Subject: Dancing robot for next autumn

Hello,

We sell toys under our own label and have them made under contract. For next autumn we want a remote-controlled robot figure for children from six up. It dances across the floor with its legs striding, plays songs, lights up and shoots soft foam discs from its mouth. We plan on 100,000 a year.

Our nine-key infrared handset (38 kHz) exists already, so you design only the robot. It must run at 4.5 V from ordinary AA cells. To stand in our window carton it may be at most 250 mm high, 160 mm wide with the arms hanging and 120 mm deep. With cells it may weigh 550 g.

On a hard indoor floor it should travel at 0.1 m/s or more and turn both ways. One loading should give at least eight shots, one a second or faster, and a disc fired from the floor should fly 1 m. We want two minutes of songs and speech. The arms should take different poses and keep them.

Children will shove it along the floor, turn it over when loaded, bend back whatever opens, and pull a foot sideways; allow 60 N for that. Nothing should break or come off. EN 71-1 and EN 62115 apply, so nobody may reach the cells without a tool.

It should cost us no more than 10 dollars ex works, without cells and handset. The factory is a plastics moulder with an assembly hall. Its moulds should open straight, with side slides only where nothing else works. The line has screwdrivers and hand presses, and nobody there measures or adjusts anything.

Please tell us how you would build it.

Best regards,
Product manager, toys

**Design reasoning**

I start with the loads. At 550 g the robot weighs 5.4 N, so rolling on a hard floor needs only some tenths of a newton. The hard cases come from the child: 60 N sideways on a foot, and a shove against a stopped drive.

**Striding without balancing**

A true walker must stand on one leg. With the feet 32 mm off the centre line, that takes 5.4 N × 32 mm = 0.17 N m at a hip. A small 130-size motor gives 0.7 mN m here, so each hip would need about 250 to 1 before losses, plus balance control. The price rules that out. I put wheels under the soles, keep all four on the floor, and let the legs only look as if they walk.

Each foot has one 130 motor, a worm, two equal 18/10 clusters and an 18-tooth axle gear: 18 × 1.8 × 1.8 = 58 to 1. Taking 40% efficiency, the wheel gets 0.7 × 58 × 0.4 = 16 mN m, or 1.6 N at a 20 mm tyre. At 132 rpm it travels 0.14 m/s. Spur gears alone would waste less, but I want the worm as a brake. It keeps one wheel to two thirds speed, while the other runs at full speed and swings the legs in opposition through a rocker under the hips, with no hip motor. I estimate 0.4 N for the swing and 0.7 N to swivel the robot on its tyres, so the legs should stride first. Driven on against the hip's stop, it turns.

The hips swing 10° each way. With rigid ankles, one wheel of the 40 mm wheelbase would then lift 40 × tan 10° = 7 mm. A link inside each leg, on levers of 9 mm, makes a parallelogram that keeps the soles level.

A shove can't turn a worm backwards. A sprung toothed clutch between axle and wheel therefore slips at 34 mN m, which is 3.4 N at the tyre.

**From stack to mouth**

The discs are 32 mm rings, 4 mm thick, die cut from foam. Ten stand 40 mm high in a tube under the crest. Under the tube is a gate 5.2 mm high, so one disc passes and the next is held back. A 3.3 mm pusher drives the lowest disc forward.

A spring striker would have to be cocked for every shot and gives no spin. Two driven rotors would throw faster, but need a fifth motor and also give no spin. I use one driven rotor with a soft tyre against a free idler. They leave 29.9 mm and pinch the disc by about 2 mm. They touch it some 7 mm before their common line, and the pusher brings it to about 2 mm from that line.

The feed motor drives three spur stages, 4 × 4.8 × 4.8 = 92 to 1. At 70% efficiency that is 45 mN m, or 6 N at the crank's 7.5 mm radius, against about 4 N that I expect the pusher to need. The crank pin runs in a cross slot, so it also pulls the pusher back and no return spring is needed. At 87 rpm it feeds 1.4 discs a second.

Nobody on the line will set a timing, so a microswitch on two pegs stops the feed at the back of the stroke. The pusher parks 0.3 mm clear of the tube at its front corners. Since 7.5 × (1 − cos 16°) = 0.29, the crank may coast 16° and the pusher still doesn't enter it. That it stops there isn't shown: the switch closes some 45° early, and nothing brakes the motor. Its cut-off and a braking transistor must be worked out.

**What a child does to it**

A 60 N pull at the sole acts 75 mm below the hip: 4.5 N m. One steel shaft runs through both hips into the outer leg halves. At 4 mm diameter it sees 4,500 / 6.28 = 716 MPa, so it is boron steel hardened to 38 HRC, which breaks at roughly 1,180 MPa and yields at some nine tenths of that. At the ankle, pegs on the shin reach 5.4 mm into the foot. I estimate that a shin flap springs about 3 mm under the pull, which leaves both pegs engaged.

The crest folds right back through 209° until it lies on the head. Its hinge is a clip on a 2 mm pin, so forcing it further should take it off unharmed. A ring under it stands 1.6 mm over the full stack, less than a disc's thickness, and keeps the discs in when the toy is upside down.

Motors in the arms would cost two more drives. The arms are posed by hand, and squeezed O-rings hold them. I expect about 30 mN m of friction; a 14 g arm with its weight 35 mm out needs 5.

**Pieces, moulds and money**

At 100,000 a year nearly everything is moulded. The shells are ABS, 1.3 mm on head and limbs and 1.6 mm on the torso. Head, torso and arms split front to back, legs and feet side to side, so these halves open along one line, but for slides at the crest's hinge and at the windows for the battery door's tabs, and close with tapping screws. Crest, hands, hip frame and hip bracket need slides too, where openings cross the mould's line. Lenses are clear green polycarbonate, which suits lamps and infrared receiver. Gears are acetal; worm, axle gear and feed pinion are nylon, so those meshes pair two plastics. Hands are soft PVC, tyres TPE. Axles, link pins, hinge pin and hip shaft are headed from wire, the gears' pins are bought dowels, and contacts are stamped from brass.

All four motors are one type, and the same gear case serves both feet. Two pegs on each side locate it, one in a round socket and one in a slot 0.4 mm longer each way, so the scatter of the mouldings needs no fitting.

**Power and wires**

Three AA cells stand side by side in the back. The feet would be a lower place, but the drive fills more than 50 mm of an 80 mm foot, and a cell is 50 mm long. Four stalled motors draw 4 × 0.75 = 3 A, which is just what the slide switch carries, so the controller starts them one after another. The main board sits behind the chest lens with the receiver. Two leads go down each leg through windows that pass the plug, and ten go through the neck.

**Closing it with a screwdriver**

The neck is wholly on the torso's front half and open behind. Feet, legs, arms and launcher are built first. The head closes round the neck, the legs and arms are laid in, the head's and feet's leads are plugged into the open board, and then the back is plugged in and goes on. Service runs the same way in reverse, as far as the pressed, glued and soldered pieces. The cells sit behind a door with two tabs and a screw that stays in it.

**Against the brief**

- Size: met. It is 220 mm high, about 144 wide and 101 deep as it stands, 107 at full stride, within 250, 160 and 120.
- Mass: met on estimate. I plan on 400 g; adding up the pieces gives nearer 460 g, of 550 allowed.
- 4.5 V from AA cells: met, 3 × 1.5 V. Handset: a 38 kHz receiver is fitted; reception to be tested.
- Travel: 0.14 m/s with the legs still, met by calculation. Striding against a locked wheel would give half, 0.07 m/s, so that wheel runs at two thirds speed instead, for (0.14 + 0.09) / 2 = 0.115 m/s: met by calculation at a full 4.5 V. Below about 4 V it drops under 0.1, so a quicker gearing must be worked out. Whether the legs still swing first, with no foot at rest to hold the heading, is to be tested. Turning: to be tested.
- Shots: ten at 1.4 a second against eight at one, met by calculation.
- Flight: missed by calculation. With one driven rotor the disc leaves at half the 9.6 m/s rim speed at most. It falls 157 mm in 0.18 s, so it flies 0.86 m. Lift from the spin may add the rest; to be tested. The rotor must grow from 21.2 mm to over 21.2 / 0.86 = 24.7 mm; by how much, drag, slip and the idler, which the disc spins backward, decide, and its motor and the head's wall under the ear move outward.
- Songs and speech: 170 s against 120, met. Lights: met, with lamps behind eyes and chest.
- Arm poses: to be tested.
- Foot pulled with 60 N: the shaft holds by calculation; its plastic sockets and the ankle are to be tested.
- Shoving: the clutch is to be tested. Forcing the crest: missed as written, since beyond 209° it comes off its pin by design; that it does so unharmed is to be tested. The clip must become a closed eye, with arm, pin, lugs and the bar between the speaker's slots, on which the open crest lies, worked out for 60 N at the crest's free edge. Turned over: met with a full stack; the last few discs have room to tip on edge in the tube, so a sprung follower under the crest must hold them flat, and that is to be tested.
- Cells only with a tool: met by the door's screw. Both standards: to be tested.
- Cost: not costed; pieces and labour must be added up against the 10 dollars before release. Four equal brushed motors, no encoders, hand-posed arms and shared gear cases serve it.
- Screwdrivers and hand presses only: missed. Speaker and home switch are glued and must get clips; contact springs and leads are soldered, so they must come ready soldered or get push-on terminals.

The weak spots are my own trades. Moves are timed, so a dance drifts. The drives have no seals. Lifted off the floor, the legs dangle. The home switch stands only about 0.3 mm past its switching point once the play is taken up; one with more overtravel must be found. The worst is the rocker: a child who bends both legs forward together loads it about eleven to one; some 9 N on each sole bends its arms to about 65 MPa, where acetal yields. That falls short of "nothing should break" until a test shows otherwise. Its pivot must give on a spring, by 7 × tan 10° = 1.2 mm each way, until the hips' stops take the load; both are to be worked out for 60 N.

**Short flight, loose crest, weak rocker**

The model below doesn't have these changes yet. Rotor, head, crest hinge, disc follower, rocker pivot, the feet's gearing and the seats of speaker and home switch alter moulds and hold up its release.

design.py (build123d, millimetres) builds the pieces and their assembly, and ends with product, the parts list, where each made piece names the folder of its shop programs. Part 1 of 4:

FILE: design.py
"""Remote-controlled dance robot that fires foam discs from its mouth. The face looks to -y; +x is the robot's left."""

import math
from bisect import bisect
from functools import cache
from itertools import accumulate

from build123d import *

# The nine-key infrared handset is a controller in a case of its own, and is left out; its commands reach the receiver behind the chest lens.

WALL, SHELL, THIN = 1.6, 1.3, 1.3  # walls; the domed shells of head, crest, ears and limbs; inner cases and ribs
DRAFT, SHUT = 1.0, 3.5  # walls; edges of openings along which core and cavity close on each other
ROOT, RIB_ROOT = 0.7, 0.5  # radius of the inside corners between walls; at ribs and posts
FLARE = 0.8  # an opening that a seam divides is so much wider there, so that its edges lean like those
PLAY = 0.1  # round trapped pieces, a side
RELIEF, SUNK = 0.7, 0.6  # raised panels; sunk ones
PRESS, TIGHT = 0.05, 0.03  # interference of steel in acetal and nylon; in ABS, where each pin is also knurled or shut in
STRETCH, ROTOR_STRETCH = 0.35, 0.7  # of a tyre on its rim, a side; tyres are drawn as moulded

# Tapping screws of 2.3: a post in one half nests in the tube of the other, at the bottom of a well
SCREW, PILOT, CLEAR = 2.3, 1.8, 2.5
POST, SPIGOT, TUBE, WELL, NEST = 5.0, 4.4, 7.6, 5.0, 1.0
SEAT = NEST + WALL  # from the seam to the screw's head
WASHER = 7.0  # head of the washer-head screws

# Bought parts
MOTOR_D, MOTOR_FLATS, MOTOR_L, MOTOR_CAP, MOTOR_TABS, MOTOR_TAB_X = 20.1, 15.1, 25, 5, 3, 6.6  # size 130
MOTOR_CORNER, MOTOR_BOSS, MOTOR_BOSS_H, SHAFT, SHAFT_L = 1.5, 6.1, 1.6, 2, 9
CELL_D, CELL_L = 14.3, 50.3  # AA, IEC LR6
PIN, RUN_BORE = 2, 2.1  # ISO 2338 pins, and the gears that run on them
CORD, SQUEEZED = 1, 0.75  # greased O-rings, whose friction keeps the arms where they are put
SPEAKER_D, SPEAKER_H = 28, 5
SWITCH_L, SWITCH_W, SWITCH_H, SWITCH_TRAVEL, SWITCH_PITCH = 12.7, 6.9, 8, 4, 4.7  # slide switch for 3 A
LEVER_L, LEVER_W, LEVER_H = 4, 3, 4
MICRO_L, MICRO_H, MICRO_T, MICRO_FOOT, MICRO_PITCH, MICRO_HOLE = 12.8, 6.5, 5.8, 1.5, 6.5, 2  # microswitch: case; its holes over its foot, apart, across
MICRO_HINGE, MICRO_REACH, MICRO_RISE, MICRO_ROLLER = (-5.4, 5.3), 10.8, 3.4, 4.8  # its lever and roller
MICRO_FREE, MICRO_HELD, MICRO_STOP = 12.5, 2.5, 2  # the lever's slopes; it switches at 5 degrees
CLIP_GROOVE, CLIP_D, CLIP_T = 6, 12, 0.7  # DIN 6799 6
DOOR_SCREW, DOOR_SCREW_L, DOOR_THREAD, DOOR_WAIST = 2.5, 10, 4, 1.8  # captive screw M2.5
INSERT_D, INSERT_L, RETAINER_D, RETAINER_T = 3.5, 4, 5, 0.5  # its brass insert and nylon retaining washer

# Gears
MODULE, BACKLASH, PINION, PINION_SHIFT = 0.5, 0.1, 10, 0.3

# Skins. A row is (z, x from, x to, y front, y back, fullness: 2 an ellipse, 3 full; (back, front) if they differ).
HEAD = [(135.8, -17, 17, -14, 18, (2.4, 2.7)), (138, -27, 27, -25, 28.5, (2.4, 2.8)), (141, -33, 33, -31.5, 34.5, (2.4, 2.8)), (146, -38, 38, -36.3, 39.5, (2.4, 2.8)),
        (153, -41.5, 41.5, -39.2, 43.5, (2.4, 2.7)), (162, -43.3, 43.3, -40.3, 46, (2.4, 2.7)), (172, -43.5, 43.5, -39.8, 46.8, (2.4, 2.7)), (182, -42, 42, -37.7, 46, (2.4, 2.7)),
        (190, -39.3, 39.3, -34.3, 44, (2.4, 2.7)), (197, -34.8, 34.8, -29, 40, (2.4, 2.7)), (203, -28, 28, -21.5, 33, (2.4, 2.6)), (207, -20, 20, -12.5, 24, (2.3, 2.4)), (209.3, -10, 10, -4, 12, (2.2, 2.2))]
TORSO = [(55.4, -3, 3, -7.6, -2, 2.1), (57.3, -13.5, 13.5, -15.5, 8, 2.3), (61.3, -22.5, 22.5, -22, 15, 2.4), (67, -28.5, 28.5, -26.5, 19, 2.5), (75, -32.8, 32.8, -29.5, 21.5, (3, 2.6)), (86, -35.3, 35.3, -31.2, 23, (3.2, 2.7)),
         (98, -35.2, 35.2, -31.5, 23, (3.2, 2.9)), (110, -34.5, 34.5, -31, 22.5, (3.2, 3.1)), (120, -33.4, 33.4, -29, 21.5, (3.2, 3.2)), (128, -31.8, 31.8, -25.6, 20, (3.2, 3.1)), (134, -29, 29, -21, 17.5, 3), (139, -24.5, 24.5, -16, 13.5, 3)]
SHIN = [(4, -22.4, 22.4, -35, 26, 2.7), (12, -23.4, 23.4, -35, 26, 2.7), (20, -24, 24, -34.5, 26, 2.7), (28, -22.8, 22.8, -32.8, 25.5, 2.7), (36, -19.7, 19.7, -29, 23.5, 2.7), (43, -16, 15.6, -23.8, 20, 2.6),
        (49, -12.6, 11.6, -17.8, 15.3, 2.6), (54, -9.5, 8.5, -13.5, 11, 2.6)]
KNEE = [(44.5, -12.6, 11.6, -18, 15.3, 2.8), (52, -13, 12, -18.2, 15.6, 2.8), (58, -12.6, 11.9, -17.8, 15.4, 2.8), (62, -11.3, 11, -16.5, 14.3, 2.7), (65.5, -8, 8, -13, 11, 2.6)]
THIGH = [(58, -7, 6.5, -11, 9, 2.4), (64, -11, 11, -15, 13, 2.4), (71, -12.5, 13.2, -16.5, 14.5, 2.4), (77, -12, 12.4, -15.7, 13.7, 2.5), (80.7, -10, 9.6, -12.8, 10.8, 2.5), (82.7, -6, 5.6, -7.7, 5.7, 2.3), (83.4, -2, 2, -3.2, 1.2, 2.1)]
FOOT = [(0.5, -19.2, 19.2, -45.5, 32.8, 3.1), (8, -19.5, 19.5, -46.2, 33.5, 3.1), (14, -19.3, 19.3, -45, 33.2, 3.1), (20, -18.4, 18.4, -42, 31.5, 3.1), (25, -16.6, 16.6, -37, 28.5, 3), (29, -13.6, 13.6, -30, 24, 2.8),
        (32, -9, 9, -21, 16.5, 2.6), (33.3, -4, 4, -12, 8, 2.4)]
ARM = [(90.5, 49.3, 68, -9.8, 10.3, 2.5), (96.5, 47, 70, -11.8, 12.3, 2.5), (104.5, 43.5, 71, -13, 13.5, 2.5), (112, 40.5, 69.5, -13, 13.5, 2.5), (118, 38.5, 66.5, -12.3, 12.8, 2.5), (123.5, 37.5, 62, -10.8, 11.5, 2.5),
       (128, 38, 56, -8.2, 9, 2.4), (130.8, 40, 50, -4.6, 5.4, 2.3), (131.8, 43, 46.4, -1.6, 2, 2.1)]
FIST = [(71, 57.8, 61.8, -2.4, 2.4, 2.2), (72.2, 53.2, 66.3, -7.8, 7.8, 2.5), (76.5, 49.3, 69.6, -11.3, 11.3, 2.6), (83.5, 47.7, 70.6, -12.3, 12.3, 2.6), (89.5, 48.6, 69.3, -11, 11, 2.5), (94.7, 50.6, 67, -8.8, 8.8, 2.4)]

# Head
HEAD_Y, CHIN_Z = 2, 136.6  # its seam, and its flat underside
HEAD_SCREWS = [(s * x, HEAD_Y, z) for x, z in ((35, 149), (27, 194.5)) for s in (1, -1)]
CROWN_X, CROWN_Z, CROWN_WALL, CROWN_HOLE = 18.8, 196.3, 1.1, 36.6  # the well under the crest; its floor closes round the disc tube
MOUTH_W, MOUTH_H, MOUTH_Z, MOUTH_Y = 35, 6.2, 157.1, -35  # at the back of the lips
EYE_X, EYE_Y, EYE_Z, EYE_D = 20.3, -35.8, 176.4, 27.4  # middle of the rim
EYE_OUT, EYE_UP, EYE_BACK = 0.33, 0.22, -25.6  # slopes of the rim; plane of the ledges on which the lenses sit
EYE_SCREWS, EYE_PILOT = [(s * (EYE_X - 10.2), EYE_BACK, EYE_Z) for s in (1, -1)], 2  # from behind, into a boss of each lens
EYE_BOARD, BOARD_T = (46, EYE_Z - 5, EYE_Z + 5), 1.0  # width, from z, to z
FACET = 4.2  # prism grid of the lenses
EAR_Z, EAR_R, EAR_IN, EAR_PEG_Z, TEMPLE_X = 169, 22.5, 38.3, 181, 40  # the head is flat under the ears
EAR_SEAT, EAR_PEG = TEMPLE_X - WALL - 0.15, 4
EAR = [(EAR_R, 36), (EAR_R - 0.3, 44.6), (20.6, 46.4), (12.6, 49.6), (11.6, 49.6), (10.6, 48.8), (9.2, 48.8), (8.4, 49.5), (0, 49.9)]  # (radius, x)
FIN = [(-14, 181), (-1.5, 211.5, 2), (18, 211, 3), (19, 179)]  # (y, z)
FIN_RIB = [(-4.5, 186), (2.5, 206, 1), (10.5, 206, 1), (14.5, 186)]
FIN_SLOT = [(1.5, 191.5, 0.5), (5.8, 203.5, 0.5), (7.6, 203.5, 0.5), (9.8, 191.5, 0.5)]
CREST = [(-19.8, -29.3, 1.5), (0, -34.6, 50), (19.8, -29.3, 1.5), (23.4, 3, 150), (20.3, 38.5, 6), (0, 45.8, 40), (-20.3, 38.5, 6), (-23.4, 3, 150)]  # (x, y)
COMB = [(-11.5, -28, 5), (11.5, -28, 5), (11.8, 40.5, 5), (-11.8, 40.5, 5)]
CREST_LAND = [(5, 193.5, 20), (14, 194.8, 20), (30, 195.2), (30, 180)]  # half of it, (x, z): front and back of the rim end in a land of 0.5
CREST_TOP, COMB_TOP, DOME_R, DOME_Y = 213.3, 219.5, 63, 4
HINGE_Y, HINGE_Z, KNUCKLE, LUG_X, LUG_END = 47.5, 192.5, 5, 5.2, 9.5
CREST_OPEN = 209  # it folds right back, until its comb lies on the head 17 under the pin
JAW_GAP, JAW_SLIT, JAW_L, JAW_ANGLE = 1.7, 1, 5, 138
ARM_ROOT = 7  # the hinge's arm rises this far over the pin where it joins the crest
CATCH_Y, CATCH_Z, BARB, NOSE_W, NOSE_H = -26.3, 191, 0.7, 3.6, 1.8  # a nose in the head snaps into the crest's tongue; both its ramps are 45 degrees
KEEPER_D = 15  # a ring under the crest keeps the discs in their tube when the toy is turned over
SPEAKER_Y, SPEAKER_Z, VENTS = 40.5, 175.5, [(166.5, 12), (172.5, 19), (178.5, 19), (184.5, 12)]

# Launcher
DISC_D, DISC_HOLE, DISC_T, DISCS = 32, 11, 4, 10
DECK_Z, GATE_H, STACK_Y, MAGAZINE_D, MAGAZINE_TOP = 155, 5.2, 4, 33.2, 196
ROOF_Z = DECK_Z + GATE_H
NIP_Y, NIP, ROTOR_D, ROTOR_RIM, IDLER_D = -12, 30.5, 20, 16, 11  # on its rim the tyre grows to 21.2, and the disc is pinched by 2
ROTOR_AT, IDLER_AT = ((NIP + ROTOR_D) / 2, NIP_Y), (-(NIP + IDLER_D) / 2, NIP_Y)
FEED_FIRST, FEED_SECOND, FEED_CRANK = 40, 48, 48  # teeth: 92 to 1
CRANK_AT, CRANK_R, CRANK_PIN = (0, 21), 7.5, 3.5
PUSHER_W, PUSHER_T, PUSHER_END, PUSHER_GAP = 23.6, 3.3, 39.5, 0.7
FLAG_AT, FLAG_D, FLAG_TOP = (-10.5, 35.8), 2.2, 166  # a pin on the pusher, which presses the home switch at the back of the stroke
FEED_GATE, IDLER_GATE, ROTOR_GATE, STUB_W, STUB_DEEP = 5, 3.6, 3, 2.4, 0.5  # the radii at which these wheels are gated; the groove that each gate's stub runs in
PLATE_Z, GEAR_LOW, GEAR_MID, GEAR_TOP = 145.6, 147.5, 150.3, 153.1  # underside of the gear plate; the gears' two levels
LAUNCHER_SCREWS = [(20.5, 20), (-19.5, 24), (-20.3, -22)]

# Torso
TORSO_Y, TORSO_TOP = -5, 136.4
TORSO_SCREWS = [(s * x, TORSO_Y, z) for x, z in ((29.3, 93), (12.5, 130.5)) for s in (1, -1)]
NECK_X, NECK_FRONT, NECK_BACK, NECK_LIP = 10, -12, 9, 3  # all of the neck is on the front half, and open behind
NECK_HOOK, NECK_WAY = 1.5, 2  # its sides hook under the rear half's top; the head's leads pass in front of this y
PELVIS_X, BELT_Z, FLANK_X = 24.5, 86, 31
CHEST = [(7.5, 118.6, 2.5), (9.3, 124.9, 1.5), (21, 127.4, 4), (28, 115.8, 3), (22, 104.4, 5)]  # half of the window, (x, z)
CHEST_BACK, LUG = -21, 1.4
CHEST_SCREWS = [(s * 9, CHEST_BACK, 100.3) for s in (1, -1)]
CHEST_FOOT = [(15, 124.9), (18, 125.5), (18, 126.5), (15, 125.9)]  # the lens's upper rim stands on the main board
WAIST = [(12.7, 102), (16.4, 97.7), (40, 101.5), (40, 96.5), (15.5, 92.3), (10, 97.8)]  # half of the groove over the belt
WAIST_RIB = [(18, 96.2), (41, 100.1), (41, 98.4), (18, 94.5)]
BOARD_Y, BOARD_W, BOARD_Z0, BOARD_Z1 = -16, 48, 88, 126.5
BOARD_SCREWS = [(19.5, BOARD_Y, 92.5), (-19.5, BOARD_Y, 92.5), (0, BOARD_Y, 122.5)]
BAY_X, BAY_Z0, BAY_Z1, BAY_FLOOR, BAY_RIM, CELL_PITCH = 22, 69.5, 125.5, 20, 35, 14.6  # for three AA cells
CELL_Y, CONTACT_T, CONTACT_H, CONTACT_TAB, TAB_PRESS = BAY_FLOOR + 7.4, 0.5, 13.2, 3, 0.08  # the door shuts the contacts in
CONTACT_COIL, CONTACT_SPRING = (5.5, 0.5), BAY_Z1 - BAY_Z0 - 2 * CONTACT_T - CELL_L  # outside and wire; fitted length
DOOR_SCREW_Z, DOOR_RIBS = 63.8, 6
DOOR_CUP_Y = BAY_RIM - 4.6  # a cup behind the door, into which the undone screw draws back
SWITCH_AT = (-25.6, 13, 104)  # middle of its face
SWITCH_SCREW = (SWITCH_AT[0] + SWITCH_W / 2 + 2.2, SWITCH_AT[1] - SWITCH_H, SWITCH_AT[2])  # its washer head backs the switch

# Arms
SHOULDER, BALL_R, STUB_D = (38.8, TORSO_Y, 122), 12.2, 7
ARM_Y, WRIST_X, WRIST_Z = 0, 58.8, 94  # the seam; middle of the cuff
WRIST = (16, 17, 6.8)  # the hand's neck: width, depth, corner
ARM_SCREW, ARM_PEG = (57, ARM_Y, 106), (57.5, ARM_Y, 117)
ARM_SWING, ARM_LIFT = (-160, 136), 20
EYE_FLOOR, STOP_LUG, STOP_W = 3, (6.4, 9.7), 4.4  # under the arm's O-ring; the ball's lug: from radius, to radius; width
FINGER_ROOT, FINGER_LEAN, FINGERS = (62, 75.5), 38, [(-5.4, 12.3), (0.8, 13.8), (7, 12.3)]  # (x, z); degrees inward; (y, length)
THUMB_ROOT, THUMB_LEAN, THUMB = (52.6, 82.5), 32, (-8, 12)

# Legs; their x is measured outward from the seam of leg and foot
LEG_X, HIP_Y, HIP_Z, ANKLE_Z = 32, -1, 75, 17
STRIDE, SWING = 4, 10  # as it stands; the most, each way
LEG_L = (HIP_Z - ANKLE_Z) / math.cos(math.radians(STRIDE))
HIP_GAP, END_PLAY = 0.75, 0.12  # between leg and pelvis; between leg and collar or clip
LEG_FACE = PELVIS_X + HIP_GAP - LEG_X
HIP_SHAFT, HIP_SHAFT_L = 4, 84  # one hardened shaft runs through both journals into the outer leg halves, and carries the legs' splay
JOURNAL, JOURNAL_CLIP, JOURNAL_END, ANKLE_PIN = 7, 0.3, 2.4, 7  # diameter; x of its clip and its end
ANKLE_TIP = 13.5  # x at which the ankle's pegs end, so deep in the foot that a sprung flap keeps hold of it
FLAP_RIB, FLAP_RIB_PITCH, FLAP_RIB_EDGE = 0.9, 6, [(20.5, 18.5), (10, 47.5)]  # two in each flap of the shin: thickness, apart, (x, z) along the free edge
LINK_OFF, LINK_X, LINK_T, LINK_W, LINK_EYE, ROD = 9, 5.8, 3.2, 4.6, 5.4, 3  # the parallelogram
LINK_TOP_X, LINK_PLAY = LEG_FACE + WALL + 0.2, 0.1  # its upper eye lies beside the leg's inner wall
ROCKER_Z, ROCKER_PIN, ROCKER_PLAY = 68, 3, 0.14
PLUG_WAY = (HIP_Y + 6.2, HIP_Y + 11.2, 71.3, 78.1)  # through leg and cheek, for a Molex Micro-Latch plug: y from, to, z from, to
FRAME = (-13.6, 9.4, 66, 80)  # window in each side of the pelvis: y from, to, z from, to
HIP_SCREW, SHIN_SCREWS = (0, -15.5, 75), [(0, -18.5, 39.5), (0, 14.5, 40)]
ARCH = [(-45, 43), (-28.4, 34.9, 12), (-19.2, 24.5, 26), (-12.7, 7.2, 2.9), (9.6, 7.2, 2.9), (14.5, 23.4, 26), (23.4, 35.1, 12), (38, 46), (38, -3), (-45, -3)]  # cut out of the shin, (y, z) at the seam
SHIN_PANEL = [(-45, 48), (-23.8, 41.8, 8), (-16.6, 30, 25), (-9.5, 9.5, 3), (6.5, 9.5, 3), (11.5, 29, 25), (19, 43.5, 8), (38, 50), (38, 60), (-45, 60)]
BROW = (22, 0.9, 19)  # the arc over each ankle cap: radius, width, degrees to each side

# Feet
SOLE_Z, WHEEL_D, WHEEL_Y, WHEEL_X, WHEEL_W, WHEEL_RIM = 2, 20, 18, 6, 5, 17
ROLLER_D, ROLLER_Y, ROLLER_PEG, ROLLER_RIM, ROLLER_FLANGE = 14, -22, 3.6, 11, 0.9
WELT = [(-55, 5.4), (-33, 5.4), (-31, 3.4), (-21, 3.4), (-19, 5.4), (12, 5.4), (14, 3.4), (22, 3.4), (24, 5.4), (45, 5.4), (45, -1), (-55, -1)]  # round the sole, (y, z)
SKIDS = [(-40, 0.6), (29, 0.4)]  # under toe and heel: y, height over the floor
FOOT_SCREWS = [(0, -39.3, 7.2), (0, 25.5, 21)]
CASE_X, CASE_HALF, AXLE, AXLE_SEAT = -3.5, 8.9, 3, 3.4  # the gear case; the axle in it, and under clutch and wheel
ANVIL_D, ANVIL_NOSE, ANVIL_NEST = 6.4, 5.4, 0.35  # the axle gear sits on this post of the case while the axle is pressed through it
CLUSTER, WORM_D, WORM_L = 18, 5, 7  # teeth of clusters and axle gear: 58 to 1; the worm's pitch diameter and length
CASE_PEGS, CASE_SCREW = [(-1.5, 8), (-19, 19)], (0, 13.5, 19.6)
CASE_PEG, PEG_SEAT, PEG_SLOT = 3, 3.12, 0.4  # the first peg locates the case; the other lies in a slot, so much longer each way along the line between them
CLUTCH_TEETH, CLUTCH_X, CLUTCH_COIL, CLUTCH_SPRING = 6, 8.2, (4.8, 0.5), 3.4  # x of the teeth; outside and wire; fitted length


# Shapes that many pieces use

X, Y, Z = Vector(1, 0, 0), Vector(0, 1, 0), Vector(0, 0, 1)


def section(z, row, seam, across, side):
    """One outline of a skin at height z. Its two halves meet at the seam, and lean in from there by the draft; across: the axis along which its moulds open."""
    x0, x1, y0, y1, n_high, n_low, slope = row
    (u0, u1), (w0, w1) = ((x0, x1), (y0, y1)) if across == "y" else ((y0, y1), (x0, x1))
    at = lambda u, w: Vector(u, w, z) if across == "y" else Vector(w, u, z)
    middle, half, edges = (u0 + u1) / 2, (u1 - u0) / 2, []
    for high, power in ((w1 - seam, n_high), (w0 - seam, n_low)):
        lean = min(slope * abs(high), 0.6 * half)
        turns = [k * math.pi / 400 for k in range(401)]
        rise = [abs(math.sin(t)) ** (2 / power) if 0 < k < 400 else 0 for k, t in enumerate(turns)]
        fine = [at(middle + (half - lean * r) * math.copysign(abs(math.cos(t)) ** (2 / power), math.cos(t)), seam + high * r) for t, r in zip(turns, rise)]
        bend = [0, *((b - a).get_angle(c - b) / 180 for a, b, c in zip(fine, fine[1:], fine[2:]))]
        run = [0, *accumulate((b - a).length + 0.5 * half * turn for a, b, turn in zip(fine, fine[1:], bend))]
        spots = [(bisect(run, s := run[-1] * k / 14) - 1, s) for k in range(1, 14)]
        points = [fine[0], *(fine[i] + (fine[i + 1] - fine[i]) * ((s - run[i]) / (run[i + 1] - run[i])) for i, s in spots), fine[-1]]
        ways = [(at(-lean, way * high) - at(0, 0)).normalized() * (points[1] - points[0]).length for way in (1, -1)]
        edges.append(Edge.make_spline(points, ways, parameters=list(range(15)), scale=False))
    return Wire([edges[side < 0], Edge.make_line(at(u0, seam), at(u1, seam))] if side else edges)


def even(rows, count):
    """Rows at even steps, on a smooth curve through the given ones, each with the rates at which its sizes change."""
    flat = [(*r[:5], *(r[5] if isinstance(r[5], tuple) else (r[5], r[5]))) for r in rows]
    steps = [math.hypot(b[0] - a[0], sum(abs(v - u) for u, v in zip(a[1:5], b[1:5])) / 4) for a, b in zip(flat, flat[1:])]
    rates = [[(v - u) / h for u, v in zip(a, b)] for a, b, h in zip(flat, flat[1:], steps)]
    slopes = [[(p * k + q * h) / (h + k) for p, q in zip(a, b)] for a, b, h, k in zip(rates, rates[1:], steps, steps[1:])]
    slopes = [[1.25 * r - 0.25 * s for r, s in zip(rates[0], slopes[0])], *slopes, [1.25 * r - 0.25 * s for r, s in zip(rates[-1], slopes[-1])]]
    for i in range(count):
        s, k = i * sum(steps) / (count - 1), 0
        while k < len(steps) - 1 and s > steps[k]:
            s, k = s - steps[k], k + 1
        t, h, ends = s / steps[k], steps[k], list(zip(flat[k], flat[k + 1], slopes[k], slopes[k + 1]))
        yield ([(1 + 2 * t) * (1 - t) ** 2 * a + t * (1 - t) ** 2 * h * p + t * t * (3 - 2 * t) * b + t * t * (t - 1) * h * q for a, b, p, q in ends],
               [6 * t * (t - 1) * (a - b) / h + (1 - t) * (1 - 3 * t) * p + t * (3 * t - 2) * q for a, b, p, q in ends])


def skin(rows, seam, across, grow=0.0, side=0):
    """A smooth solid through the rows, larger all round by grow. side: 1 or -1 gives only what lies on that side of the seam."""
    outlines, seam = [], seam - 0.3 * side * (grow < 0)  # a room reaches past the seam
    for row, rate in even(rows, len(rows) + 4):
        flare = [way * r / rate[0] for way, r in zip((-1, 1, -1, 1), rate[1:5])]
        lift = -grow * math.sin(math.atan(sum(flare) / 4))
        sizes = [v + way * (grow * math.hypot(1, f) + f * lift) for v, way, f in zip(row[1:5], (-1, 1, -1, 1), flare)]
        slope = math.tan(math.radians(1.5 * DRAFT)) * min(math.hypot(1, max(map(abs, flare))), 4)
        outlines.append(section(row[0] + lift, (*sizes, *row[5:], slope), seam, across, side))
    return Solid.make_loft(outlines)


def skin_of(rows, seam, across):
    return cache(lambda grow=0.0, side=0: skin(rows, seam, across, grow, side))


head_skin, torso_skin, arm_skin, fist_skin = skin_of(HEAD, HEAD_Y, "y"), skin_of(TORSO, TORSO_Y, "y"), skin_of(ARM, ARM_Y, "y"), skin_of(FIST, ARM_Y, "y")
shin_skin, knee_skin, thigh_skin, foot_skin = (skin_of(rows, 0, "x") for rows in (SHIN, KNEE, THIGH, FOOT))


def spot(axis, at, u, v):
    """Sketches across x are drawn in (y, z), across y in (x, z), across z in (x, y)."""
    return Vector(*{"x": (at, u, v), "y": (u, at, v), "z": (u, v, at)}[axis])


def outline(points, axis, at, inset=0.0):
    """A closed sketch through points (u, v) or (u, v, corner radius), drawn smaller all round by inset."""
    flat = [Vector(*p[:2]) for p in points]
    hand = math.copysign(1, sum(a.cross(b).Z for a, b in zip(flat, flat[1:] + flat[:1])))
    corners, place = [], lambda p: spot(axis, at, p.X, p.Y)
    for before, here, after, given in zip(flat[-1:] + flat, flat, flat[1:] + flat[:1], points):
        a, b = (here - before).normalized(), (after - here).normalized()
        tip, turn = here + Z.cross(a + b) * (hand * inset / (1 + a.dot(b))), math.atan2(a.cross(b).Z, a.dot(b))
        radius = max(given[2] - inset * math.copysign(1, turn * hand), 0.2) if len(given) > 2 and given[2] else 0
        back = radius * math.tan(abs(turn) / 2)
        corners.append([place(p) for p in ((tip - a * back, tip + (b - a).normalized() * (radius / math.cos(turn / 2) - radius), tip + b * back) if radius else (tip,))])
    edges = []
    for corner, following in zip(corners, corners[1:] + corners[:1]):
        edges += [Edge.make_three_point_arc(*corner)] if len(corner) > 1 else []
        edges.append(Edge.make_line(corner[-1], following[0]))
    return Wire(edges)


def pad(points, axis, start, end, draft=DRAFT, inset=0.0):
    """The sketch extruded from start to end; it narrows by the draft, or widens if that is negative."""
    first = outline(points, axis, start, inset)
    if not draft:
        return Solid.extrude(Face(first), spot(axis, end - start, 0, 0))
    return Solid.make_loft([first, outline(points, axis, end, inset + abs(end - start) * math.tan(math.radians(draft)))], ruled=True)


def both_ways(points, axis, seam, reach, draft=DRAFT, inset=0.0):
    """The sketch extruded to both sides of a parting."""
    lean = inset + reach * math.tan(math.radians(draft))
    return Solid.make_loft([outline(points, axis, seam - reach, lean), outline(points, axis, seam, inset), outline(points, axis, seam + reach, lean)], ruled=True)


def rect(u0, u1, v0, v1, radius=0):
    return [(u0, v0, radius), (u1, v0, radius), (u1, v1, radius), (u0, v1, radius)]


def whole(half):
    """A symmetric outline from its half at +u."""
    return [*half, *((-p[0], *p[1:]) for p in half[::-1])]


def flipped(points, hand):
    return [(hand * p[0], *p[1:]) for p in points]


def rod(d, start, way, length, draft=0.0):
    """A round feature that starts d across and narrows by the draft."""
    base, end = Plane(Vector(start), z_dir=Vector(way)), d / 2 - length * math.tan(math.radians(draft))
    return Solid.make_cone(d / 2, end, length, base) if draft else Solid.make_cylinder(d / 2, length, base)


def turned(profile, centre=(0, 0, 0), way=Z):
    """A profile of (radius, height[, corner radius]) revolved about way."""
    return Solid.revolve(Face(outline(profile, "y", 0)), 360, Axis.Z).transform_shape(Plane(Vector(centre), z_dir=Vector(way)).reverse_transform)


def ball(radius, centre, pole=Y):
    return Solid.make_sphere(radius, Plane(Vector(centre), x_dir=X if pole != X else Y, z_dir=pole))


def polar(centre, radius, angle):
    return centre[0] + radius * math.cos(math.radians(angle)), centre[1] + radius * math.sin(math.radians(angle))


def arc_slot(centre, radius, width, angle, swing, x0, x1):
    """A slot across x with round ends, about centre (y, z), reaching swing to each side of angle."""
    at = lambda r, a: spot("x", x0, *polar(centre, r, a))
    end = lambda s: spot("x", x0, *polar(polar(centre, radius, angle + s * swing), width / 2, angle + s * (swing + 90)))
    inner, outer = ([at(radius + k * width / 2, angle + s * swing) for s in (-1, 0, 1)] for k in (-1, 1))
    arcs = (inner, (inner[2], end(1), outer[2]), outer[::-1], (outer[0], end(-1), inner[0]))
    return Solid.extrude(Face(Wire([Edge.make_three_point_arc(*a) for a in arcs])), X * (x1 - x0))


def cut(*tools):
    add(list(tools), mode=Mode.SUBTRACT)


def hollow(room, *features):
    """Shells the piece: takes the room away, but for the posts and ribs that stand in it."""
    for feature in features:
        room = Compound(room.cut(feature).solids())
    cut(*room.solids())


def inside_corners(piece, x=(0, 99), y=(-99, 99), z=(0, 250)):
    """The sharp inside edges of a piece that lie wholly within these bounds; x counts to both sides."""
    sides, found = {}, []
    for face in piece.faces():
        for edge in face.edges():
            sides.setdefault(edge, []).append(face)
    for edge, faces in sides.items():
        points = [edge @ (k / 8) for k in range(9)] if len(faces) == 2 else []
        if points and all(low <= v <= high for p in points for v, (low, high) in zip((abs(p.X), p.Y, p.Z), (x, y, z))):
            if faces[0].normal_at(points[4]).cross(faces[1].normal_at(points[4])).dot(edge % 0.5) < -0.4:
                found.append(edge)
    return found


def rounded_end(room, axis, end, radius=ROOT):
    """A room with the edges round its first (0) or last (-1) face on that axis rounded."""
    room = room.solid()
    return room.fillet(radius, room.edges().group_by(axis)[end])


def depth(room, start, way):
    """How far it is from start to the wall of a room."""
    return max((p - Vector(start)).dot(way) for p, _ in room.find_intersection_points(Axis(Vector(start), way)))


def posts(spots, way, past=NEST):
    """Screw posts that end at spots, or run past a seam; way points toward the screws' heads."""
    return [rod(POST, Vector(p) + way * past, -way, 40, -DRAFT * 0.6) for p in spots]


def spigots(spots, way):
    return [turned([(0, -0.5), (SPIGOT / 2, -0.5), (SPIGOT / 2, NEST - 0.3), (SPIGOT / 2 - 0.3, NEST), (0, NEST)], p, way) for p in spots]


def pilot(start, way, length):
    """The hole in which a tapping screw cuts its thread."""
    return rod(PILOT + 0.08, start, way, length, DRAFT * 0.6)


def pilots(spots, way, room):
    return [pilot(Vector(p) + way * (NEST + 0.1), -way, min(depth(room, p, -way) + NEST - 0.4, 16)) for p in spots]


def tubes(spots, way):
    return [rod(TUBE, Vector(p) - way, way, 50, -DRAFT * 0.6) for p in spots]


def wells(spots, way):
    """Nest for the spigot, hole for the shank, and well for head and driver."""
    return [turned([(0, -1), (SPIGOT / 2 + PLAY, -1), (SPIGOT / 2 + PLAY, NEST), (CLEAR / 2, NEST), (CLEAR / 2, SEAT), (WELL / 2, SEAT), (WELL / 2 + 0.52, SEAT + 50), (0, SEAT + 50)], p, way) for p in spots]


def facets(x0, z0, columns, rows, face, back, height):
    """A grid of prisms on the surface y = face(x, z), their tips at that height toward +y; closed at y = back."""
    node = lambda i, k, rise=0: Vector(x0 + i * FACET, face(x0 + i * FACET, z0 + k * FACET) + rise, z0 + k * FACET)
    sides = []
    for i in range(columns):
        for k in range(rows):
            ring = [node(i, k), node(i + 1, k), node(i + 1, k + 1), node(i, k + 1)]
            sides += [[a, b, node(i + 0.5, k + 0.5, height)] for a, b in zip(ring, ring[1:] + ring[:1])]
    rims = [[node(i, 0) for i in range(columns + 1)], [node(columns, k) for k in range(rows + 1)], [node(i, rows) for i in range(columns, -1, -1)], [node(0, k) for k in range(rows, -1, -1)]]
    behind = lambda p: Vector(p.X, back, p.Z)
    sides += [[*rim, behind(rim[-1]), behind(rim[0])] for rim in rims] + [[behind(rim[0]) for rim in rims]]
    return Solid(Shell([Face(Wire.make_polygon(side)) for side in sides])).fix()


def teeth(count, z0, z1):
    """Involute teeth of 20 degrees, the first along +x. Pinions are shifted, so that they aren't undercut."""
    shift, pressure = PINION_SHIFT * (count == PINION), math.radians(20)
    pitch = MODULE * count / 2
    base, root, tip = pitch * math.cos(pressure), pitch + MODULE * (shift - 1.25), pitch + MODULE * (shift + 1 - 0.15 * (count == PINION))
    involute = lambda r: math.tan(a := math.acos(min(base / r, 1))) - a
    half = lambda r: math.degrees((math.pi / 2 + 2 * shift * math.tan(pressure)) / count - BACKLASH / 4 / pitch + involute(pitch) - involute(r))
    at, radii, edges = lambda r, a: Vector(*polar((0, 0), r, a), z0), [root + (tip - root) * k / 5 for k in range(6)], []
    for k in range(count):
        a, step = k * 360 / count, 360 / count
        edges += [Edge.make_spline([at(r, a - half(r)) for r in radii]), Edge.make_three_point_arc(at(tip, a - half(tip)), at(tip, a), at(tip, a + half(tip))),
                  Edge.make_spline([at(r, a + half(r)) for r in radii[::-1]]), Edge.make_three_point_arc(at(root, a + half(root)), at(root, a + step / 2), at(root, a + step - half(root)))]
    return Solid.extrude(Face(Wire(edges)), Z * (z1 - z0))


def centres(wheel):
    """Distance between a pinion and its wheel."""
    return MODULE * ((PINION + wheel) / 2 + PINION_SHIFT) + 0.05


def meshed(turn, count, other, toward):
    """The turn of a gear of `other` teeth that lies toward that angle from one of `count` teeth."""
    return toward + 180 + 180 / other + (toward - turn) * count / other


def bore(d, z0, z1, lead=0.25):
    """A hole along z with a lead-in at each end."""
    return turned([(0, z0 - 1), (d / 2 + lead, z0 - 1), (d / 2 + lead, z0), (d / 2, z0 + lead), (d / 2, z1 - lead), (d / 2 + lead, z1), (d / 2 + lead, z1 + 1), (0, z1 + 1)])


def other_hand(piece):
    with BuildPart() as mirrored:
        add(piece)
        mirror(about=Plane.YZ, mode=Mode.REPLACE)
    return mirrored.part


# Head

def crown(side, inset=0.0):
    return pad(rect(-CROWN_X, CROWN_X, CROWN_Z, 230, RIB_ROOT), "y", HEAD_Y - side, HEAD_Y + side * 50, -DRAFT * 0.6, -inset)


def catch_notch():
    """The crest's tongue reaches its nose through it."""
    return pad(rect(-4.5, 4.5, CROWN_Z - 1.7, CROWN_Z + 2), "y", CATCH_Y + 2.8, -45, -SHUT)


def head_trims(side, inset=0.0):
    """Flats cut from the skin: under the chin and under the ears."""
    return [pad(p, "y", HEAD_Y - side, HEAD_Y + side * 50, -DRAFT * 0.6, -inset) for p in (rect(-60, 60, 120, CHIN_Z), rect(TEMPLE_X, 60, 140, 200), rect(-60, -TEMPLE_X, 140, 200))]


def head_notches(side):
    """Openings that the seam divides: for the discs, the neck, and the ears' posts and pegs."""
    neck = pad(whole([(NECK_X + PLAY, NECK_FRONT - PLAY), (NECK_X + PLAY + FLARE, HEAD_Y), (NECK_X + PLAY, NECK_BACK + PLAY)]), "z", CHIN_Z - 2, CHIN_Z + 4, 0)
    tube = rod(CROWN_HOLE, (0, STACK_Y, CROWN_Z - 2.5), Z, 4)
    if side > 0:
        tangent = polar((0, STACK_Y), CROWN_HOLE / 2, SHUT)
        tube += pad(whole([tangent, polar(tangent, 20, SHUT - 90)]), "z", CROWN_Z - 2.5, CROWN_Z + 1.5, 0)
    return [tube, neck, *(rod(d + 2 * PLAY, (s * (EAR_SEAT - 0.5), HEAD_Y, z), X * s, 4) for d, z in ((POST, EAR_Z), (EAR_PEG, EAR_PEG_Z)) for s in (1, -1))]


def deck_grooves(side):
    """Two ribs on each cheek hold the launcher's deck."""
    ribs = [rect(36.6, 46, DECK_Z + 0.2, DECK_Z + 0.2 + THIN), rect(35, 46, 150, DECK_Z - WALL - 0.2)]
    return [pad(flipped(rib, s), "y", HEAD_Y - side, HEAD_Y + side * 30, -DRAFT * 0.6) for rib in ribs for s in (1, -1)]


def motor_keeper(at, face, side):
    """A shelf over an upright motor's end cap keeps it in its cup."""
    top = face + MOTOR_L + 0.35
    return pad(flipped(rect(abs(at[0]) + 4.3, 46, top, top + WALL), math.copysign(1, at[0])), "y", HEAD_Y - side, HEAD_Y + side * 32, -DRAFT * 0.6)


def tooth(section, y, reach, lead):
    """A rib from the front wall to y, whose tip goes on by reach and narrows by the angle lead."""
    return pad(section, "y", y, -45, -DRAFT) + pad(section, "y", y, y + reach, lead)


def mouth(wider=0.0):
    return rect(-MOUTH_W / 2 - wider, MOUTH_W / 2 + wider, MOUTH_Z - MOUTH_H / 2 - wider, MOUTH_Z + MOUTH_H / 2 + wider, MOUTH_H / 2 + wider - 0.1)


def eye_holes():
    return [rod(EYE_D, (s * EYE_X, EYE_BACK, EYE_Z), -Y, 22, -DRAFT * 0.6) for s in (1, -1)]


def eye_sectors(s):
    """Where the brackets of an eye stand."""
    return [pad(flipped(part, s), "y", EYE_BACK + 2, -46, -SHUT) for part in (rect(1, EYE_X - 6, EYE_Z - 4.3, EYE_Z + 4.3), rect(EYE_X, 40, EYE_Z - 7, CROWN_Z - 3))]


def eye_ledges(s):
    """Two brackets behind an eye's hole. The lens goes in from the front, and a push on it ends in the shell."""
    centre, screw = (s * EYE_X, EYE_BACK + THIN, EYE_Z), (s * EYE_SCREWS[0][0], EYE_BACK + THIN, EYE_Z)
    socket = rod(EYE_D + 2 * THIN, centre, -Y, 20, -DRAFT * 0.6) - (rod(EYE_D - 5, centre, -Y, 21) - rod(POST + 0.6, screw, -Y, 21))
    return [socket & sector for sector in eye_sectors(s)]


def make_head_front():
    with BuildPart() as shell:
        add(head_skin(0, -1))
        cut(*head_trims(-1), crown(-1))
        lips = pad(mouth(2.2), "y", MOUTH_Y, -45, -DRAFT)
        nose = tooth(rect(-NOSE_W / 2, NOSE_W / 2, CATCH_Z - NOSE_H / 2, CATCH_Z + NOSE_H / 2), CATCH_Y, BARB, 45)
        ledges = [tooth(rect(-half, half, z, z + THIN), MOUTH_Y + 0.6, 2, 8) for half, z in ((8, DECK_UNDER - PLAY - THIN), (2, ROTOR_MOTOR_Z + PLAY))]  # they line the chute up with the mouth
        hollow(head_skin(-SHELL, -1), *head_trims(-1, WALL), crown(-1, CROWN_WALL), *posts(HEAD_SCREWS, Y), *deck_grooves(-1), lips, nose, *ledges, motor_keeper(ROTOR_AT, ROTOR_MOTOR_Z, -1))
        for bounds in (dict(x=(0, 21), y=(-40, MOUTH_Y - 0.5), z=(150, 164)), dict(x=(19, 21), z=(194, 207)), dict(x=(34, 39), z=(153, 157.5)), dict(x=(28, 39), z=(186.5, 187.5))):  # round the lips, the well's walls, the deck's ribs, the motor's keeper
            fillet(inside_corners(shell.part, **bounds), RIB_ROOT)
        add([*(ledge & head_skin(-SHELL / 2, -1) for s in (1, -1) for ledge in eye_ledges(s)), *spigots(HEAD_SCREWS, Y)])
        cut(*head_notches(-1), catch_notch(), *pilots(HEAD_SCREWS, Y, head_skin(-WALL)))
        cut(pad(mouth(), "y", MOUTH_Y + 0.1, -44, -8))
        cut(*eye_holes(), *(rod(CLEAR, Vector(p) - Y, Y, 4) for p in EYE_SCREWS))
    return shell.part


def hinge_lugs():
    lug = [(41.5, HINGE_Z - 5), (44.1, HINGE_Z - 5), (44.3, HINGE_Z - 6.6), (HINGE_Y + KNUCKLE / 2, HINGE_Z - 3.6, 2), (HINGE_Y + KNUCKLE / 2, HINGE_Z + KNUCKLE / 2 - 0.2, 2), (45, HINGE_Z + KNUCKLE / 2, 0.6), (44.4, HINGE_Z - 1.8), (41.5, HINGE_Z - 1.8)]
    return [pad(lug, "x", s * LUG_X, s * LUG_END, 0) for s in (1, -1)]


def make_head_rear():
    with BuildPart() as shell:
        add(head_skin(0, 1))
        add(head_skin(1.2, 1) & pad(rect(-36, 36, 155.5, 158.5), "y", 22, 52))  # ledge across the back
        add([rod(TUBE + 0.6, (x, HEAD_Y + 6, z), Y, 19, DRAFT) for x, _, z in HEAD_SCREWS[:2]])  # the lower wells stand out behind the ears
        cut(*head_trims(1), crown(1))
        nest = turned([(SPEAKER_D / 2 + PLAY + 0.05, -2.5), (SPEAKER_D / 2 + 1.2, -2.5), (SPEAKER_D / 2 + 1.4, 9), (SPEAKER_D / 2 - 1, 9), (SPEAKER_D / 2 - 0.8, 0), (SPEAKER_D / 2 + PLAY, 0)], (0, SPEAKER_Y, SPEAKER_Z), Y)
        backing = pad(rect(-LUG_END - 1, LUG_END + 1, SPEAKER_Z + SPEAKER_D / 2 + 0.6, CROWN_Z + 1), "y", SPEAKER_Y + 0.3, 50, -DRAFT)  # behind the hinge
        brace = pad(rect(-SPEAKER_D / 2, SPEAKER_D / 2, SPEAKER_Z - 0.55, SPEAKER_Z + 0.55), "y", SPEAKER_Y + 1.4, 50, -DRAFT)  # behind the bar on which the open crest lies
        hollow(head_skin(-SHELL, 1), *head_trims(1, WALL), crown(1, CROWN_WALL), *tubes(HEAD_SCREWS, Y), *deck_grooves(1), motor_keeper(FEED_MOTOR_AT, FEED_MOTOR_Z, 1))
        add(nest & head_skin(-SHELL / 2, 1))
        for bounds in (dict(x=(0, 16), y=(SPEAKER_Y + 0.5, 46), z=(159, 192)), dict(x=(0, 21), z=(194, 207)), dict(x=(34, 39), z=(153.1, 157.5)), dict(x=(22, 32), z=(189, 200))):  # round the speaker's nest, the well's walls, the deck's ribs, the upper tubes
            fillet(inside_corners(shell.part, **bounds), RIB_ROOT)
        add([*(rib & head_skin(-SHELL / 2, 1) for rib in (backing, brace)), *hinge_lugs()])
        cut(*head_notches(1), *wells(HEAD_SCREWS, Y))
        cut(*(pad(rect(-w / 2, w / 2, z - 1.2, z + 1.2, 1.1), "y", SPEAKER_Y + 1, 50, 0) for z, w in VENTS))
        cut(rod(PIN - TIGHT, (-12, HINGE_Y, HINGE_Z), X, 24))
    return shell.part


def crest_tiers(inset=0.0):
    """The crest's two steps, and the scoop in the front of the upper one."""
    dome = lambda top: ball(DOME_R - inset, (0, DOME_Y, top - DOME_R), X)
    lower = pad(CREST, "z", 186, 216, 3, inset - 0.3) & dome(CREST_TOP)
    upper = pad(COMB, "z", 196, 222, 4, inset - 0.6) & dome(COMB_TOP)
    lower, upper = (s.fillet(max(r - inset, RIB_ROOT), [e for e in s.edges() if e.bounding_box().min.Z > z]) for s, r, z in ((lower.solid(), 1.0, 190), (upper.solid(), 2.2, 198)))
    tiers = (lower + upper).solid()
    tiers = tiers.fillet(RIB_ROOT + inset / 2, inside_corners(tiers))
    scoop = pad(rect(-4.2, 4.2, -40, -22.5, 2.5), "z", 205.6 - inset, 224, -12, -inset)
    return tiers - (scoop - lower)


def under_rim():
    return pad(whole(CREST_LAND), "y", -40, 50, 0)


def catch_window(reach=2):
    return pad(rect(-NOSE_W / 2 - 0.3, NOSE_W / 2 + 0.3, CATCH_Z - NOSE_H / 2, CATCH_Z + NOSE_H / 2 + 0.3), "y", CATCH_Y + 1.6, CATCH_Y - reach, 0)


def knuckle_gap(start, end):
    """The pin's seat in the crest, the mouth through which it unclips, and the slit that lets the jaws spring."""
    pin, half = (HINGE_Y, HINGE_Z), JAW_GAP / 2
    jaws = [(HINGE_Y + y, HINGE_Z + s * z) for s in (1, -1) for y, z in ((0, half), (1.3, half), (3.5, half + 0.6))[::s]]
    slit = [(*polar(polar(pin, u, JAW_ANGLE), v * JAW_SLIT / 2, JAW_ANGLE + 90), 0.45) for u, v in ((0, -1), (JAW_L, -1), (JAW_L, 1), (0, 1))]
    return rod(RUN_BORE, (start, *pin), X * (end - start), abs(end - start)) + pad(jaws, "x", start, end, 0) + pad(slit, "x", start, end, 0)


def make_crest():
    with BuildPart() as crest:
        add(crest_tiers())
        ribs = [pad(rect(x - 0.9, x + 0.9, 22, 50), "z", 188, 222, -DRAFT * 0.6) for x in (-4, 0, 4)]  # they carry the hinge's arm
        hollow(crest_tiers(SHELL), *ribs)
        cut(under_rim())
        arm = [(42.2, HINGE_Z - 0.8), (45, HINGE_Z - KNUCKLE / 2 + 0.2, 0.5), (HINGE_Y + KNUCKLE / 2, HINGE_Z - KNUCKLE / 2, 0.3), (HINGE_Y + KNUCKLE / 2 - 0.1, HINGE_Z + KNUCKLE / 2, 0.8), (41.8, HINGE_Z + ARM_ROOT)]
        add(pad(arm, "x", -6, 6, 0) & pad(rect(-5, 5, 40, 55), "z", HINGE_Z - KNUCKLE / 2 - 0.4, 200, DRAFT * 0.6))
        cut(head_skin(0.15))
        tongue = rect(-4, 4, CATCH_Y + 0.05, CATCH_Y + 1.05)
        add([pad(tongue, "z", CATCH_Z - 2, 204.6, -DRAFT * 0.6), pad(tongue, "z", CATCH_Z - 2, CATCH_Z - 2.9, 22)])
        r, low, high = KEEPER_D / 2, MAGAZINE_TOP + 0.6, COMB_TOP - SHELL + 0.3
        add(turned([(r - 0.95, low), (r, low), (r + 0.27, high - 0.2), (r - 1.22, high)], (0, STACK_Y, 0)))
        fillet(inside_corners(crest.part, y=(STACK_Y - r - 1, STACK_Y + r + 1), z=(215, 220)), RIB_ROOT)
        cut(catch_window(), knuckle_gap(-LUG_X, LUG_X))
    return crest.part


HINGE_PIN_L = 2 * LUG_END
HINGE_PIN_PROFILE = [(0, 0), (PIN / 2 - 0.2, 0), (PIN / 2, 0.3), (PIN / 2, HINGE_PIN_L - 0.2), (PIN / 2 - 0.2, HINGE_PIN_L), (0, HINGE_PIN_L)]


def make_hinge_pin():
    with BuildPart() as pin:  # knurled in the lug that it enters last
        add(turned(HINGE_PIN_PROFILE))
    return pin.part

def ear_body(inset=0.0):
    """Disc and fin; with an inset, the room inside them."""
    profile = EAR if not inset else [(EAR_R - inset, 36), (EAR_R - 0.3 - inset, 44.4 - inset / 2), (20.4 - inset / 3, 46.4 - inset), (12, 49.6 - 1.2 * inset), (11, 48.8 - inset), (0, 48.8 - inset)]
    fin = pad(FIN, "x", 36, 50, 3, inset) - pad([(47.6 - inset, 175), (41.6 - inset, 214), (60, 214), (60, 175)], "y", -30, 30, 0)
    return turned([(0, 36), *profile], (0, HEAD_Y, EAR_Z), X) + fin


def ear_seat(grow=0.0):
    """The side of the head, which slides in under the ear."""
    return pad([(20, 130), (EAR_IN, 130), (EAR_IN, 146), (TEMPLE_X + PLAY, 149.1), (TEMPLE_X + PLAY, 188.8), (EAR_IN, 192.4), (EAR_IN + 2, 220), (20, 220)], "y", -50, 50, 0, -grow)


def make_ear_left():
    with BuildPart() as ear:
        add(ear_body())
        add(pad(FIN_RIB, "x", 42, 50, 10) - pad([(48.6, 183), (43.7, 208), (60, 208), (60, 183)], "y", -30, 30, 0))
        cut(pad(FIN_SLOT, "x", 42, 50, -DRAFT) & pad([(47.8, 183), (42.9, 208), (60, 208), (60, 183)], "y", -30, 30, 0))
        hollow(ear_body(SHELL), pad(rect(HEAD_Y - 6, HEAD_Y + 6, EAR_PEG_Z - 0.55, EAR_PEG_Z + 0.55), "x", TEMPLE_X + 0.3, 50, -DRAFT * 0.6))  # a rib braces the peg
        cut(ear_seat())
        groove = pad([(14.3, 48.4), (20, 46.1), (20.3, 47.5), (14, 50)], "y", -0.5, 0.5, 0)
        cut(*(Plane((0, HEAD_Y, EAR_Z), x_dir=Z, z_dir=X).location * Rot(0, 0, 180 + k * 13.5) * groove for k in range(-10, 11)))
        add([rod(POST, (EAR_SEAT, HEAD_Y, EAR_Z), X, 47.8 - EAR_SEAT, -DRAFT * 0.6), rod(EAR_PEG, (EAR_SEAT, HEAD_Y, EAR_PEG_Z), X, 48.3 - EAR_SEAT, -DRAFT * 0.6)])  # they lie in the head's seam
        cut(pilot((EAR_SEAT, HEAD_Y, EAR_Z), X, 47.4 - EAR_SEAT))
    return ear.part


def make_ear_right():
    return other_hand(make_ear_left())


def eye_face(x, z):
    """The domed face of the left eye."""
    dx, dz = x - EYE_X, z - EYE_Z
    return EYE_Y + EYE_OUT * dx + EYE_UP * dz - 2.2 + (dx * dx + dz * dz) / 66


def eye_prisms(deep, rise=FACET / 4):
    return facets(EYE_X - 3.5 * FACET, EYE_Z - 3.5 * FACET, 7, 7, lambda x, z: eye_face(x, z) + deep, -15, rise)


def make_eye_lens_left():
    centre, way, screw = Vector(EYE_X, EYE_Y, EYE_Z), Vector(EYE_OUT, -1, EYE_UP).normalized(), Vector(EYE_SCREWS[0])
    front = Solid.revolve(Face(Wire([Edge.make_line((0, 0, 4), (11.4, 0, 0.7)), Edge.make_three_point_arc((11.4, 0, 0.7), (13.4, 0, 0.5), (15.6, 0, -0.9)),
                                     *Wire.make_polygon([(15.6, 0, -0.9), (24, 0, -3), (24, 0, -20), (0, 0, -20), (0, 0, 4)], close=False).edges()])), 360, Axis.Z)
    with BuildPart() as lens:
        add(rod(EYE_D - 0.15, (EYE_X, EYE_BACK, EYE_Z), -Y, 20, DRAFT * 0.6) & Plane(centre, z_dir=way).location * front)
        cut(rod(EYE_D - 5.2, (EYE_X, EYE_BACK, EYE_Z), -Y, 20) - eye_prisms(0.9, -0.5))
        hollow(rod(EYE_D - 2.8, (EYE_X, EYE_BACK + 1.6, EYE_Z), -Y, 20, DRAFT) & eye_prisms(2.1), rod(POST, screw + 2 * Y, -Y, 20, -DRAFT * 0.6))
        cut(rod(EYE_PILOT, screw, -Y, 10, DRAFT * 0.6))
    return lens.part


def make_eye_lens_right():
    return other_hand(make_eye_lens_left())


def make_eye_board():
    """Its +z faces the lenses, and its y is the robot's height over the board's lower edge."""
    width, z0, z1 = EYE_BOARD
    with BuildPart() as board:
        with BuildSketch():
            with Locations((0, (z1 - z0) / 2)):
                Rectangle(width, z1 - z0)
            with Locations([(x, z - z0) for x, _, z in EYE_SCREWS]):
                Circle(1.35, mode=Mode.SUBTRACT)
        extrude(amount=BOARD_T)
    return board.part


# Launcher

SECOND_AT = polar(CRANK_AT, centres(FEED_CRANK), 240)
FIRST_AT = polar(SECOND_AT, centres(FEED_SECOND), 220)
FEED_MOTOR_AT = polar(FIRST_AT, centres(FEED_FIRST), 131)
FEED_MOTOR_Z, ROTOR_MOTOR_Z, DECK_UNDER = DECK_Z + WALL, ROOF_Z + WALL, DECK_Z - WALL
SHORT_PIN, FEED_PIN_Z, IDLER_PIN_Z = 10, PLATE_Z - 2.6, DECK_UNDER + 0.8  # each pin is shut in at both ends
CHUTE_X, CHUTE_Y, ROOF_END = MAGAZINE_D / 2 + PLAY, MOUTH_Y + PLAY, SPEAKER_Y - 3
ROLLER_HELD = polar(polar(MICRO_HINGE, MICRO_REACH, MICRO_HELD), MICRO_RISE, MICRO_HELD + 90)  # in the home switch's own frame
HOME_AT = (FLAG_AT[0] + (FLAG_D + MICRO_ROLLER) / 2 + ROLLER_HELD[1], FLAG_AT[1] - 0.4 - ROLLER_HELD[0])  # it lies on the roof, its roller toward -x


def make_disc():
    with BuildPart() as disc:
        with BuildSketch():
            Circle(DISC_D / 2)
            Circle(DISC_HOLE / 2, mode=Mode.SUBTRACT)
        extrude(amount=DISC_T)
    return disc.part


def stub_groove(radius, at, way):
    """A ring sunk into a plate, in which the stub of a wheel's gate runs free."""
    half = STUB_W / 2
    return turned([(radius - half, -1), (radius + half, -1), (radius + half, 0), (radius + half - 0.2, STUB_DEEP), (radius - half + 0.2, STUB_DEEP), (radius - half, 0)], at, way)


def make_deck():
    half = [(CHUTE_X + THIN, CHUTE_Y), (CHUTE_X + THIN, -27.5), (24, -25.5, 2), (30, -17), (38.1, -4, 1), (38.1, 8, 1), (26, 17, 4), (23, 28, 4), (14, PUSHER_END + 0.3, 2)]
    with BuildPart() as deck:
        add(pad(whole(half), "z", DECK_UNDER, DECK_Z, 0))
        holes = [(CRANK_AT, 2 * CRANK_R + CRANK_PIN + 1), (FEED_MOTOR_AT, 7.6), (ROTOR_AT, 2 * ROTOR_GATE + STUB_W), *((p, CLEAR) for p in LAUNCHER_SCREWS)]
        cut(*(rod(d, (*p, DECK_UNDER - 1), Z, 4) for p, d in holes), rod(RUN_BORE, (*IDLER_AT, IDLER_PIN_Z), Z, 2))
        cut(stub_groove(FEED_GATE, (*FIRST_AT, DECK_UNDER), Z), stub_groove(IDLER_GATE, (*IDLER_AT, DECK_Z), -Z))
    return deck.part


def motor_section(at, z0, z1, grow=0.0, draft=0.0):
    """The can of a 130 motor, upright, its flats toward x."""
    can = rod(MOTOR_D + 2 * grow, (*at, z0), Z * (z1 - z0), abs(z1 - z0), draft) & pad(rect(at[0] - MOTOR_FLATS / 2, at[0] + MOTOR_FLATS / 2, at[1] - 15, at[1] + 15), "z", z0, z1, draft, -grow)
    return can.solid().fillet(MOTOR_CORNER + grow, [e for e in can.edges() if e.bounding_box().size.Z > 0.5])


def make_magazine():
    """Roof of the chute, with the disc tube and both motors' cups on it and the guide walls under it."""
    wall, guide = CHUTE_X + THIN, PUSHER_W / 2 + 0.2
    roof = [(wall, CHUTE_Y), (wall, -26), (30.5, -24.5, 3), (35, -20, 3), (35, -4, 3), (24, 7, 5), (24.5, 22, 4), (guide + THIN, 30, 3), (guide + THIN, ROOF_END), (-guide - THIN, ROOF_END), (-guide - THIN, 31, 3),
            (-23.5, 27, 3), (-23.5, 8), (-24.5, -25.3, 2), (-wall, -26.5), (-wall, CHUTE_Y)]
    with BuildPart() as magazine:
        add(pad(roof, "z", ROOF_Z, ROTOR_MOTOR_Z, 0))
        add(motor_section(ROTOR_AT, ROOF_Z + 1, ROTOR_MOTOR_Z + 9, 1.5, DRAFT))
        fillet(inside_corners(magazine.part, z=(ROOF_Z + 1, MAGAZINE_TOP)), RIB_ROOT)
        r = MAGAZINE_D / 2 + 1.8
        add(turned([(0, ROOF_Z + 1), (r + 1, ROOF_Z + 1), (r + 1, ROTOR_MOTOR_Z), (r, ROTOR_MOTOR_Z, ROOT), (r - 0.36, MAGAZINE_TOP), (0, MAGAZINE_TOP)], (0, STACK_Y, 0)))
        for start, end, top in ((-37, -17, ROTOR_MOTOR_Z + 9), (155, 192, FEED_MOTOR_Z + 10)):  # webs that tie the motors' cups to the tube
            add(pad([polar((0, STACK_Y), r + k, a) for k, a in ((-1, start), (3, start), (3, end), (-1, end))], "z", ROOF_Z + 1, top, DRAFT))
        for s in (1, -1):
            walls = [rect(CHUTE_X, wall, CHUTE_Y, NIP_Y - 9), rect(CHUTE_X, wall, NIP_Y + 9, STACK_Y + 9), rect(guide, guide + THIN, STACK_Y + 12, ROOF_END)]
            add([pad(flipped(w, s), "z", ROOF_Z, DECK_Z, DRAFT * 0.6) for w in walls])
            add(pad(flipped(rect(5, 5 + THIN, STACK_Y + 17, ROOF_END), s), "z", ROOF_Z, DECK_Z + PUSHER_T + 0.2, 0))  # holds the pusher down
        for x, y in (((0, guide + PLAY), (STACK_Y, ROOF_END + 1)), ((CHUTE_X - PLAY, CHUTE_X + PLAY), (CHUTE_Y - 1, 0)), ((CHUTE_X - PLAY, wall + PLAY), (NIP_Y, STACK_Y + 10))):
            fillet([e for e in inside_corners(magazine.part, x, y, (DECK_Z, ROOF_Z + PLAY)) if e.length > 5], RIB_ROOT)
        add([motor_section(FEED_MOTOR_AT, ROOF_Z + 1, end, 1.5, DRAFT) for end in (FEED_MOTOR_Z + 10, DECK_Z)])
        add(pad(rect(-wall - 2.5, -wall + THIN / 2, STACK_Y - 4.5, STACK_Y), "z", ROOF_Z, DECK_Z, DRAFT))  # fills the wedge between that cup and the guide wall
        add([rod(POST, (*p, DECK_Z), Z, ROOF_Z - DECK_Z + 0.5, -DRAFT * 0.6) for p in LAUNCHER_SCREWS])
        add(rod(POST, (*IDLER_AT, ROOF_Z + 1), Z, 4))
        r = (MICRO_HOLE - PLAY) / 2
        add([turned([(0, -1), (r, -1), (r, 4.2), (r - 0.3, 4.5), (0, 4.5)], (HOME_AT[0], HOME_AT[1] + s * MICRO_PITCH / 2, ROTOR_MOTOR_Z)) for s in (1, -1)])  # they locate the home switch
        back = FLAG_AT[0] - FLAG_D / 2 - PLAY  # this wall of the slot backs the pusher's pin against the home switch's spring
        cut(pad(rect(back, FLAG_AT[0] + FLAG_D / 2 + 0.4, FLAG_AT[1] - 2 * CRANK_R - FLAG_D / 2 - 0.2, ROOF_END + 2, 1.3), "z", ROOF_Z - 1, ROTOR_MOTOR_Z + 1, 0))
        cut(rod(MAGAZINE_D, (0, STACK_Y, ROOF_Z - 1), Z, 40, -DRAFT * 0.6))
        for at, z in ((ROTOR_AT, ROTOR_MOTOR_Z), (FEED_MOTOR_AT, FEED_MOTOR_Z)):
            cut(rounded_end(motor_section(at, z + 0.01, z + 12, -0.045, -DRAFT * 0.6), Axis.Z, 0), rod(MOTOR_BOSS + PLAY, (*at, z - 3), Z, 4))
        cut(*(pilot((*p, DECK_Z), Z, 8) for p in LAUNCHER_SCREWS), rod(PIN - TIGHT, (*IDLER_AT, IDLER_PIN_Z + SHORT_PIN), -Z, 5))
    return magazine.part
